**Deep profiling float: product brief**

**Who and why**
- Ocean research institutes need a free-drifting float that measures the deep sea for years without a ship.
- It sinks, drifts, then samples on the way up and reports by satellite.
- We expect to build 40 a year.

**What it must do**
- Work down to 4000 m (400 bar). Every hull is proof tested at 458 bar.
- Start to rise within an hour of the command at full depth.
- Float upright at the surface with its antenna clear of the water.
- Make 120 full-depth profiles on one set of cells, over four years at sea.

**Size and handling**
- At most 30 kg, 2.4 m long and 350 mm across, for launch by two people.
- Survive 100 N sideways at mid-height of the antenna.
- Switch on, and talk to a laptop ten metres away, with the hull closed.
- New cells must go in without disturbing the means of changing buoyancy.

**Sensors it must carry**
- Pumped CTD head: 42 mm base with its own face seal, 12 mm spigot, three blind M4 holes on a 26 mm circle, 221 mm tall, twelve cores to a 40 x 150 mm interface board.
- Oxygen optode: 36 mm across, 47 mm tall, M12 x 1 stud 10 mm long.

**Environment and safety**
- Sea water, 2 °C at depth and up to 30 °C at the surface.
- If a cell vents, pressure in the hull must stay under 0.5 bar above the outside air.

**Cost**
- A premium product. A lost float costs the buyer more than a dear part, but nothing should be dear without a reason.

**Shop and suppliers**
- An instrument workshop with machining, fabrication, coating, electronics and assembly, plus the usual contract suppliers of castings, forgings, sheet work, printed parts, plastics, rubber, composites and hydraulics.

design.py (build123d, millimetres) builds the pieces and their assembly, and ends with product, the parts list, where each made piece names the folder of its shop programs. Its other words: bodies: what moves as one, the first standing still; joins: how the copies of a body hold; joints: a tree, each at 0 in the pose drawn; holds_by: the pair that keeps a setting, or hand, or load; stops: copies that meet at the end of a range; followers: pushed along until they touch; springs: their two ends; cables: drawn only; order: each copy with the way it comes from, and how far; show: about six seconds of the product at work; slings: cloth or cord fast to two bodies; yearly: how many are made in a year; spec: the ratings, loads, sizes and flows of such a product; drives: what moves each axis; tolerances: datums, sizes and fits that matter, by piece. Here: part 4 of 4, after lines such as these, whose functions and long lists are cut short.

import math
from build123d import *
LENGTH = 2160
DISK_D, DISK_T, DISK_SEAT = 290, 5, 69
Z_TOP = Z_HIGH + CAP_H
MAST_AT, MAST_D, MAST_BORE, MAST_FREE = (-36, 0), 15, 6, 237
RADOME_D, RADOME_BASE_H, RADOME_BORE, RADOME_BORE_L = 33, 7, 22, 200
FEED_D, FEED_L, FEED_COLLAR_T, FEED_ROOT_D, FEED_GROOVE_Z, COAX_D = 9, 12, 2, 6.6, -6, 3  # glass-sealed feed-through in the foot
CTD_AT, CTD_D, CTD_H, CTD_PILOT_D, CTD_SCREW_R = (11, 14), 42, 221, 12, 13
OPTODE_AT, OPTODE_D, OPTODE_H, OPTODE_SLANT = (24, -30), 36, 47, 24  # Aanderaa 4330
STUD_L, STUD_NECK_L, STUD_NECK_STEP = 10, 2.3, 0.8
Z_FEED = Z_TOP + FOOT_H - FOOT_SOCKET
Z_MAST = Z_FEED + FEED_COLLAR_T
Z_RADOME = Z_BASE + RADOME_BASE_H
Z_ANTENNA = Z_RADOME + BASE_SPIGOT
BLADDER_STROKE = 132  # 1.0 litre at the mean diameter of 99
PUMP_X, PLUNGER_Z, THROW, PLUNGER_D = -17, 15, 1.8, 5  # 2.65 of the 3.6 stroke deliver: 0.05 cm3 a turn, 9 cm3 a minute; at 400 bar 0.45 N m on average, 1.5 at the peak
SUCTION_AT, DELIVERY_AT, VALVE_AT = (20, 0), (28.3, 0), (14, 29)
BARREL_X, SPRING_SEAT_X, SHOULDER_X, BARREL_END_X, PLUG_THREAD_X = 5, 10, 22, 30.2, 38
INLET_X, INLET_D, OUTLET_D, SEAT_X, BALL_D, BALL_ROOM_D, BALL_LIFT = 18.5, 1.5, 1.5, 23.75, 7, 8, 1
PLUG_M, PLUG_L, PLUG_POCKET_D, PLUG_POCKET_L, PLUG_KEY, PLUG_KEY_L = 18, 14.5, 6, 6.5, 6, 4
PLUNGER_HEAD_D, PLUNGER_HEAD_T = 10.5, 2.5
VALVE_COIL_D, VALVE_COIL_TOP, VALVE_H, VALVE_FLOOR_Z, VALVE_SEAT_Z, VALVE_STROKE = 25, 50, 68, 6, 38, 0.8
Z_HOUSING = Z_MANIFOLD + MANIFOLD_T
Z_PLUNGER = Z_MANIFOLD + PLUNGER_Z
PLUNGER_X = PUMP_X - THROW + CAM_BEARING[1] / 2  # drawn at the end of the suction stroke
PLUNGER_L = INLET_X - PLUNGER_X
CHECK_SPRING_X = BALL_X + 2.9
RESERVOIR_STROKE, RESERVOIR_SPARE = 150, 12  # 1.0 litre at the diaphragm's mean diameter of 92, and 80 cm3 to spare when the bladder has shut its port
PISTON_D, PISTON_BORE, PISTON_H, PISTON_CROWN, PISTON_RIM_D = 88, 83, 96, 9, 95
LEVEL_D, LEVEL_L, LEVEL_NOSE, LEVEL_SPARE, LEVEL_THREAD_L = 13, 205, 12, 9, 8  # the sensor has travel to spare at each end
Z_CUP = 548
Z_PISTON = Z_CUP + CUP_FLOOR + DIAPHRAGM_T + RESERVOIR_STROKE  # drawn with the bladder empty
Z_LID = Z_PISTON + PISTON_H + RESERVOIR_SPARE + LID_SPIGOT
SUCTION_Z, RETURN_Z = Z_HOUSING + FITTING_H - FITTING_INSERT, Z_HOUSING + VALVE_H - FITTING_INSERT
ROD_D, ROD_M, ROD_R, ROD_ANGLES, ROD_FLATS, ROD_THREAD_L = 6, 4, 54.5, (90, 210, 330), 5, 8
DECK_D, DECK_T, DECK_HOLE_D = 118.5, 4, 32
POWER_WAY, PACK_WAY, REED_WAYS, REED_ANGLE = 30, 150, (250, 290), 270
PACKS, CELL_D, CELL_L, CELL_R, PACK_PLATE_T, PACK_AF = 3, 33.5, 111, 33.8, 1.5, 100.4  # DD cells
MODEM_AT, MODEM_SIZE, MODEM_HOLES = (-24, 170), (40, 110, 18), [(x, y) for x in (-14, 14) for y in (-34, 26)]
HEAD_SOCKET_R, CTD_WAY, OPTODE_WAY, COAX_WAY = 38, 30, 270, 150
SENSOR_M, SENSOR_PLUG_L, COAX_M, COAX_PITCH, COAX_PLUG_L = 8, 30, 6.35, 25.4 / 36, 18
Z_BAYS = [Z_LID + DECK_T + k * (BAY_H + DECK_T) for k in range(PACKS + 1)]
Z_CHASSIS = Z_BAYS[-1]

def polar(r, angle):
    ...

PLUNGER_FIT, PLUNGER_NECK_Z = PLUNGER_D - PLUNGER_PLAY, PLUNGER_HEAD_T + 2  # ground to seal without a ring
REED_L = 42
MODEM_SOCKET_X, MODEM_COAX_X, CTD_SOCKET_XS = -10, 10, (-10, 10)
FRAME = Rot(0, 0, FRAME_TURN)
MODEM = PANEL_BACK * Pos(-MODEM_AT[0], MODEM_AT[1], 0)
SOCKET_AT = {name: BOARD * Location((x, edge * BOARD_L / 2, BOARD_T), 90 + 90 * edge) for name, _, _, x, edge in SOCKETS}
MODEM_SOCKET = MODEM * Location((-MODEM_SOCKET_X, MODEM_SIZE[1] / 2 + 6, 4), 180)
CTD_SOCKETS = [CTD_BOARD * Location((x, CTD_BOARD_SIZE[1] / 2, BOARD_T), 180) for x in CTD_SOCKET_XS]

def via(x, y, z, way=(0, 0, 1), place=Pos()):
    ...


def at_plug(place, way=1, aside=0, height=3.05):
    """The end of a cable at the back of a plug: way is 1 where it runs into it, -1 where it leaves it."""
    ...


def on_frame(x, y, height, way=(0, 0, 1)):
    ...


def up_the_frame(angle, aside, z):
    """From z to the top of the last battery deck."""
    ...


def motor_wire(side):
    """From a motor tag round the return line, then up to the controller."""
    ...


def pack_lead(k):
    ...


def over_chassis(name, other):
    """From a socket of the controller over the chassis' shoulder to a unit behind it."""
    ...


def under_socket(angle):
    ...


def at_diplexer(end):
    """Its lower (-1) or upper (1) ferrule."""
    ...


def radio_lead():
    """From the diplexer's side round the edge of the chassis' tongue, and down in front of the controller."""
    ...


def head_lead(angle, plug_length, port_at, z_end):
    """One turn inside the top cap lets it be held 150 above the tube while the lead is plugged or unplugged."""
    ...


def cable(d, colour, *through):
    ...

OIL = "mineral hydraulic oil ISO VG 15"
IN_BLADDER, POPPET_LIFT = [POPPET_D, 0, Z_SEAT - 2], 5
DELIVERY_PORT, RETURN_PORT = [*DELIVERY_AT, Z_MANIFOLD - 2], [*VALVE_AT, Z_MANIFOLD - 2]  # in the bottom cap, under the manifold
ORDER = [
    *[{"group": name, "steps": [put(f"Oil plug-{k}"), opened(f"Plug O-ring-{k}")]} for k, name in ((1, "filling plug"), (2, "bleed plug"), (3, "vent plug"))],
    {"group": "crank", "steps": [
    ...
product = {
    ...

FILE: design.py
    "followers": [{"joint": "plunger", "between": ["Plunger-1", "Cam bearing outer-1"], "toward": -1}],
    "springs": [
        {"copy": "Plunger spring-1", "from": ["plunger", [PLUNGER_X + PLUNGER_HEAD_T, 0, Z_PLUNGER]], "to": ["hull", [SPRING_SEAT_X, 0, Z_PLUNGER]]},
        {"copy": "Check spring-1", "from": ["check ball", [CHECK_SPRING_X, 0, Z_PLUNGER]], "to": ["hull", [BARREL_END_X + PLUG_POCKET_L, 0, Z_PLUNGER]]},
        {"copy": "Reservoir spring-1", "from": ["reservoir piston", [0, 0, Z_PISTON + PISTON_CROWN]], "to": ["hull", [0, 0, Z_LID]]},
    ],
    "slings": [["Diaphragm-1", "hull", "reservoir piston"], ["Bladder-1", "hull", "bladder shoe"]],
    # The 12 V gear motor gives 180 rpm on the packs' 10.8 V.
    "drives": [
        {"joint": "pump", "by": ["Gearbox-1", "Motor shaft-1"], "rated": 1.5, "peak": 2.2, "speed": 1080, "brake": False},
        {"joint": "return valve", "by": ["Return valve-1", "Valve poppet-1"], "rated": 20, "peak": 30, "speed": 80, "brake": False},
        {"joint": "CTD pump", "by": ["CTD-1", "CTD impeller-1"], "rated": 0.001, "peak": 0.002, "speed": 9000, "brake": False},
    ],
    # Rails: BAT, 10.8 V and 7 A at most, from the three packs, each through its own fuse and diode and all through a 7 A fuse; 3.3 V and 0.08 A from the controller's regulator;
    #   CTD, OPTODE and MODEM, 10.8 V and 1 A at most, each switched from BAT. A float has no stop button: the magnet on the upper patch keeps the processor asleep, and a watchdog ends a pump run.
    # Pump motor, 3.5 A, 5.5 A at the peak: MOSFET with flyback diode, shunt and sense amplifier (0.2 V for each A), two 0.75 mm2 wires in a three-way VH plug.
    # Return valve, 0.7 A: MOSFET with flyback diode, 2-core lead in a PH plug.
    # Level sensor: switched 3.3 V and an analogue input, 3-core lead. Reed switches: two inputs, 2-core leads. Vacuum sensor and set-up radio: on the controller; the radio has a switched 3.3 V and a reset line.
    # CTD: 12-core lead to its own board (cell 2, thermistor 2, pressure bridge 4 and its thermistor 2, pump 2), and from there supply and RS-232 to the controller.
    # Optode and modem: supply and RS-232, 4-core leads. Antenna: coax to the feed-through, from there to the diplexer, and from that to the modem and to the set-up radio.
    #   Of the radio's 84 dB, leads and diplexer take 4 and ten metres of air 60.
    "cables": [
        *[cable(2.2, colour, *motor_wire(side)) for side, colour in ((1, "red"), (-1, "black"))],
        cable(3.5, "grey", via(VALVE_AT[0] + 6.5, VALVE_AT[1] + 6.5, Z_HOUSING + VALVE_COIL_TOP), *up_the_frame(POWER_WAY, -3.5, Z_CUP - 60), at_plug(SOCKET_AT["valve"], height=2.4)),
        *[cable(4, "red", *pack_lead(k)) for k in range(PACKS)],
        cable(3, "grey", via(0, 0, Z_LID + DECK_T + LEVEL_L), on_frame(0, -8, -30), on_frame(0, -8, 10), at_plug(SOCKET_AT["level"])),
        cable(2.5, "white", via(*polar(ROD_R, REED_ANGLE), Z_BAYS[2] + REED_L, place=FRAME), *up_the_frame(REED_WAYS[0], 0, Z_CHASSIS - 16), at_plug(SOCKET_AT["radio reed"])),
        cable(2.5, "white", on_frame(*polar(ROD_R, REED_ANGLE), REED_L), on_frame(6, -32, REED_L + 18, (0.25, 1, 0.1)), at_plug(SOCKET_AT["power reed"])),
        cable(3, "grey", *over_chassis("modem", MODEM_SOCKET)),
        cable(3, "grey", *over_chassis("CTD", CTD_SOCKETS[0])),
        cable(4.5, "grey", at_plug(CTD_SOCKETS[1], -1), under_socket(CTD_WAY)),
        cable(4.5, "grey", *head_lead(CTD_WAY, SENSOR_PLUG_L, CTD_AT, Z_TOP - 8)),
        cable(3, "blue", at_plug(SOCKET_AT["optode"], -1), under_socket(OPTODE_WAY)),
        cable(3, "blue", *head_lead(OPTODE_WAY, SENSOR_PLUG_L, OPTODE_AT, Z_TOP - STUD_L)),
        cable(COAX_D, "black", via(-MODEM_COAX_X, MODEM_SIZE[1] / 2 + 8, 12, (0, 1, 0), MODEM), at_diplexer(-1)),
        cable(COAX_D, "black", *radio_lead()),
        cable(COAX_D, "black", at_diplexer(1), under_socket(COAX_WAY)),
        cable(COAX_D, "black", *head_lead(COAX_WAY, COAX_PLUG_L, MAST_AT, Z_FEED - FEED_L)),
        cable(COAX_D, "black", via(*MAST_AT, Z_MAST), via(*MAST_AT, Z_ANTENNA + 3)),
    ],
    "order": ORDER,
    "tolerances": {
        "Barrel": {"features": [{"at": [0, 0, SPRING_SEAT_X], "size": "JS5", "ra": 0.2}]},
        "Plunger": {"features": [{"at": [PLUNGER_FIT / 2, 0, PLUNGER_L / 2], "size": "js5", "ra": 0.2}]},
    },
    "show": [
        {"move": {"check valve": BALL_LIFT}, "seconds": 0.2},
        {"move": {"pump": 1440, "bladder": BLADDER_STROKE, "reservoir": RESERVOIR_STROKE, "CTD pump": 2880}, "seconds": 3, "steady": True},
        {"move": {"check valve": 0}, "seconds": 0.2},
        {"move": {"return valve": VALVE_STROKE}, "seconds": 0.3},
        {"move": {"bladder": 0, "reservoir": 0}, "seconds": 2.2},
        {"move": {"return valve": 0}, "seconds": 0.3},
    ],
    # With its carbon tube, cables and 1.4 kg of oil the float weighs 25.9 kg and displaces 24.6 to 25.6 litres. Empty, it is 0.35 kg heavy at 4000 m, where it has shrunk by 0.2 litre;
    # full, it lifts 0.35 kg out of the water, of which the antenna needs 0.25. Each trim plate shifts both by 0.05 kg.
    # Its weight acts 39 mm under its buoyancy when it is empty, and 11 mm with the antenna out. A profile takes about 45 kJ, and the packs' 7 MJ last for about 150.
    # The sea's 400 bar, 458 on test, act from outside and stand as negative: 770 kN on each cap, and 280 MPa round the tube's bore, about half of what such a winding bears.
    "spec": {
        "size": [DISK_D, DISK_D, LENGTH], "grams": 26000, "volts": 10.8, "watts": 40, "ip": 68,
        "work": [{"drive": "pump", "by": "motor", "out": "plunger", "travel": 2 * THROW, "newtons": 785, "rated": 1500}],
        "loads": [*[{"in": name, "bar": -458} for name in ("Tube-1", "Top cap-1", "Bottom cap-1")], {"in": "Barrel-1", "bar": 458}, {"in": "Manifold-1", "bar": 458}, {"joint": "pump", "newton_metres": 1.5},
                  {"on": "Radome-1", "newtons": 100, "way": [0, 1, 0], "at": [MAST_AT[0], MAST_AT[1] - RADOME_D / 2, Z_RADOME + RADOME_BORE_L / 2]}],
        "flows": [
            {"of": OIL, "bar": 400, "in": [SEAT_X - 1, 0, Z_PLUNGER], "out": DELIVERY_PORT, "open": {"check valve": BALL_LIFT}, "shut": {"check valve": 0}, "bore": 0.5},
            {"of": OIL, "bar": 0.1, "in": [*SUCTION_AT, Z_CUP + 2], "out": [SEAT_X - 1, 0, Z_PLUNGER], "bore": 0.5},
            {"of": OIL, "bar": 400, "in": RETURN_PORT, "out": [*VALVE_AT, RETURN_Z + 2], "open": {"return valve": VALVE_STROKE}, "shut": {"return valve": 0}, "bore": 0.4},
            *[{"of": OIL, "bar": 400, "in": start, "out": end, "open": {"bladder": POPPET_LIFT}, "shut": {"bladder": 0}, "bore": 2} for start, end in ((DELIVERY_PORT, IN_BLADDER), (IN_BLADDER, RETURN_PORT))],
        ],
    },
}
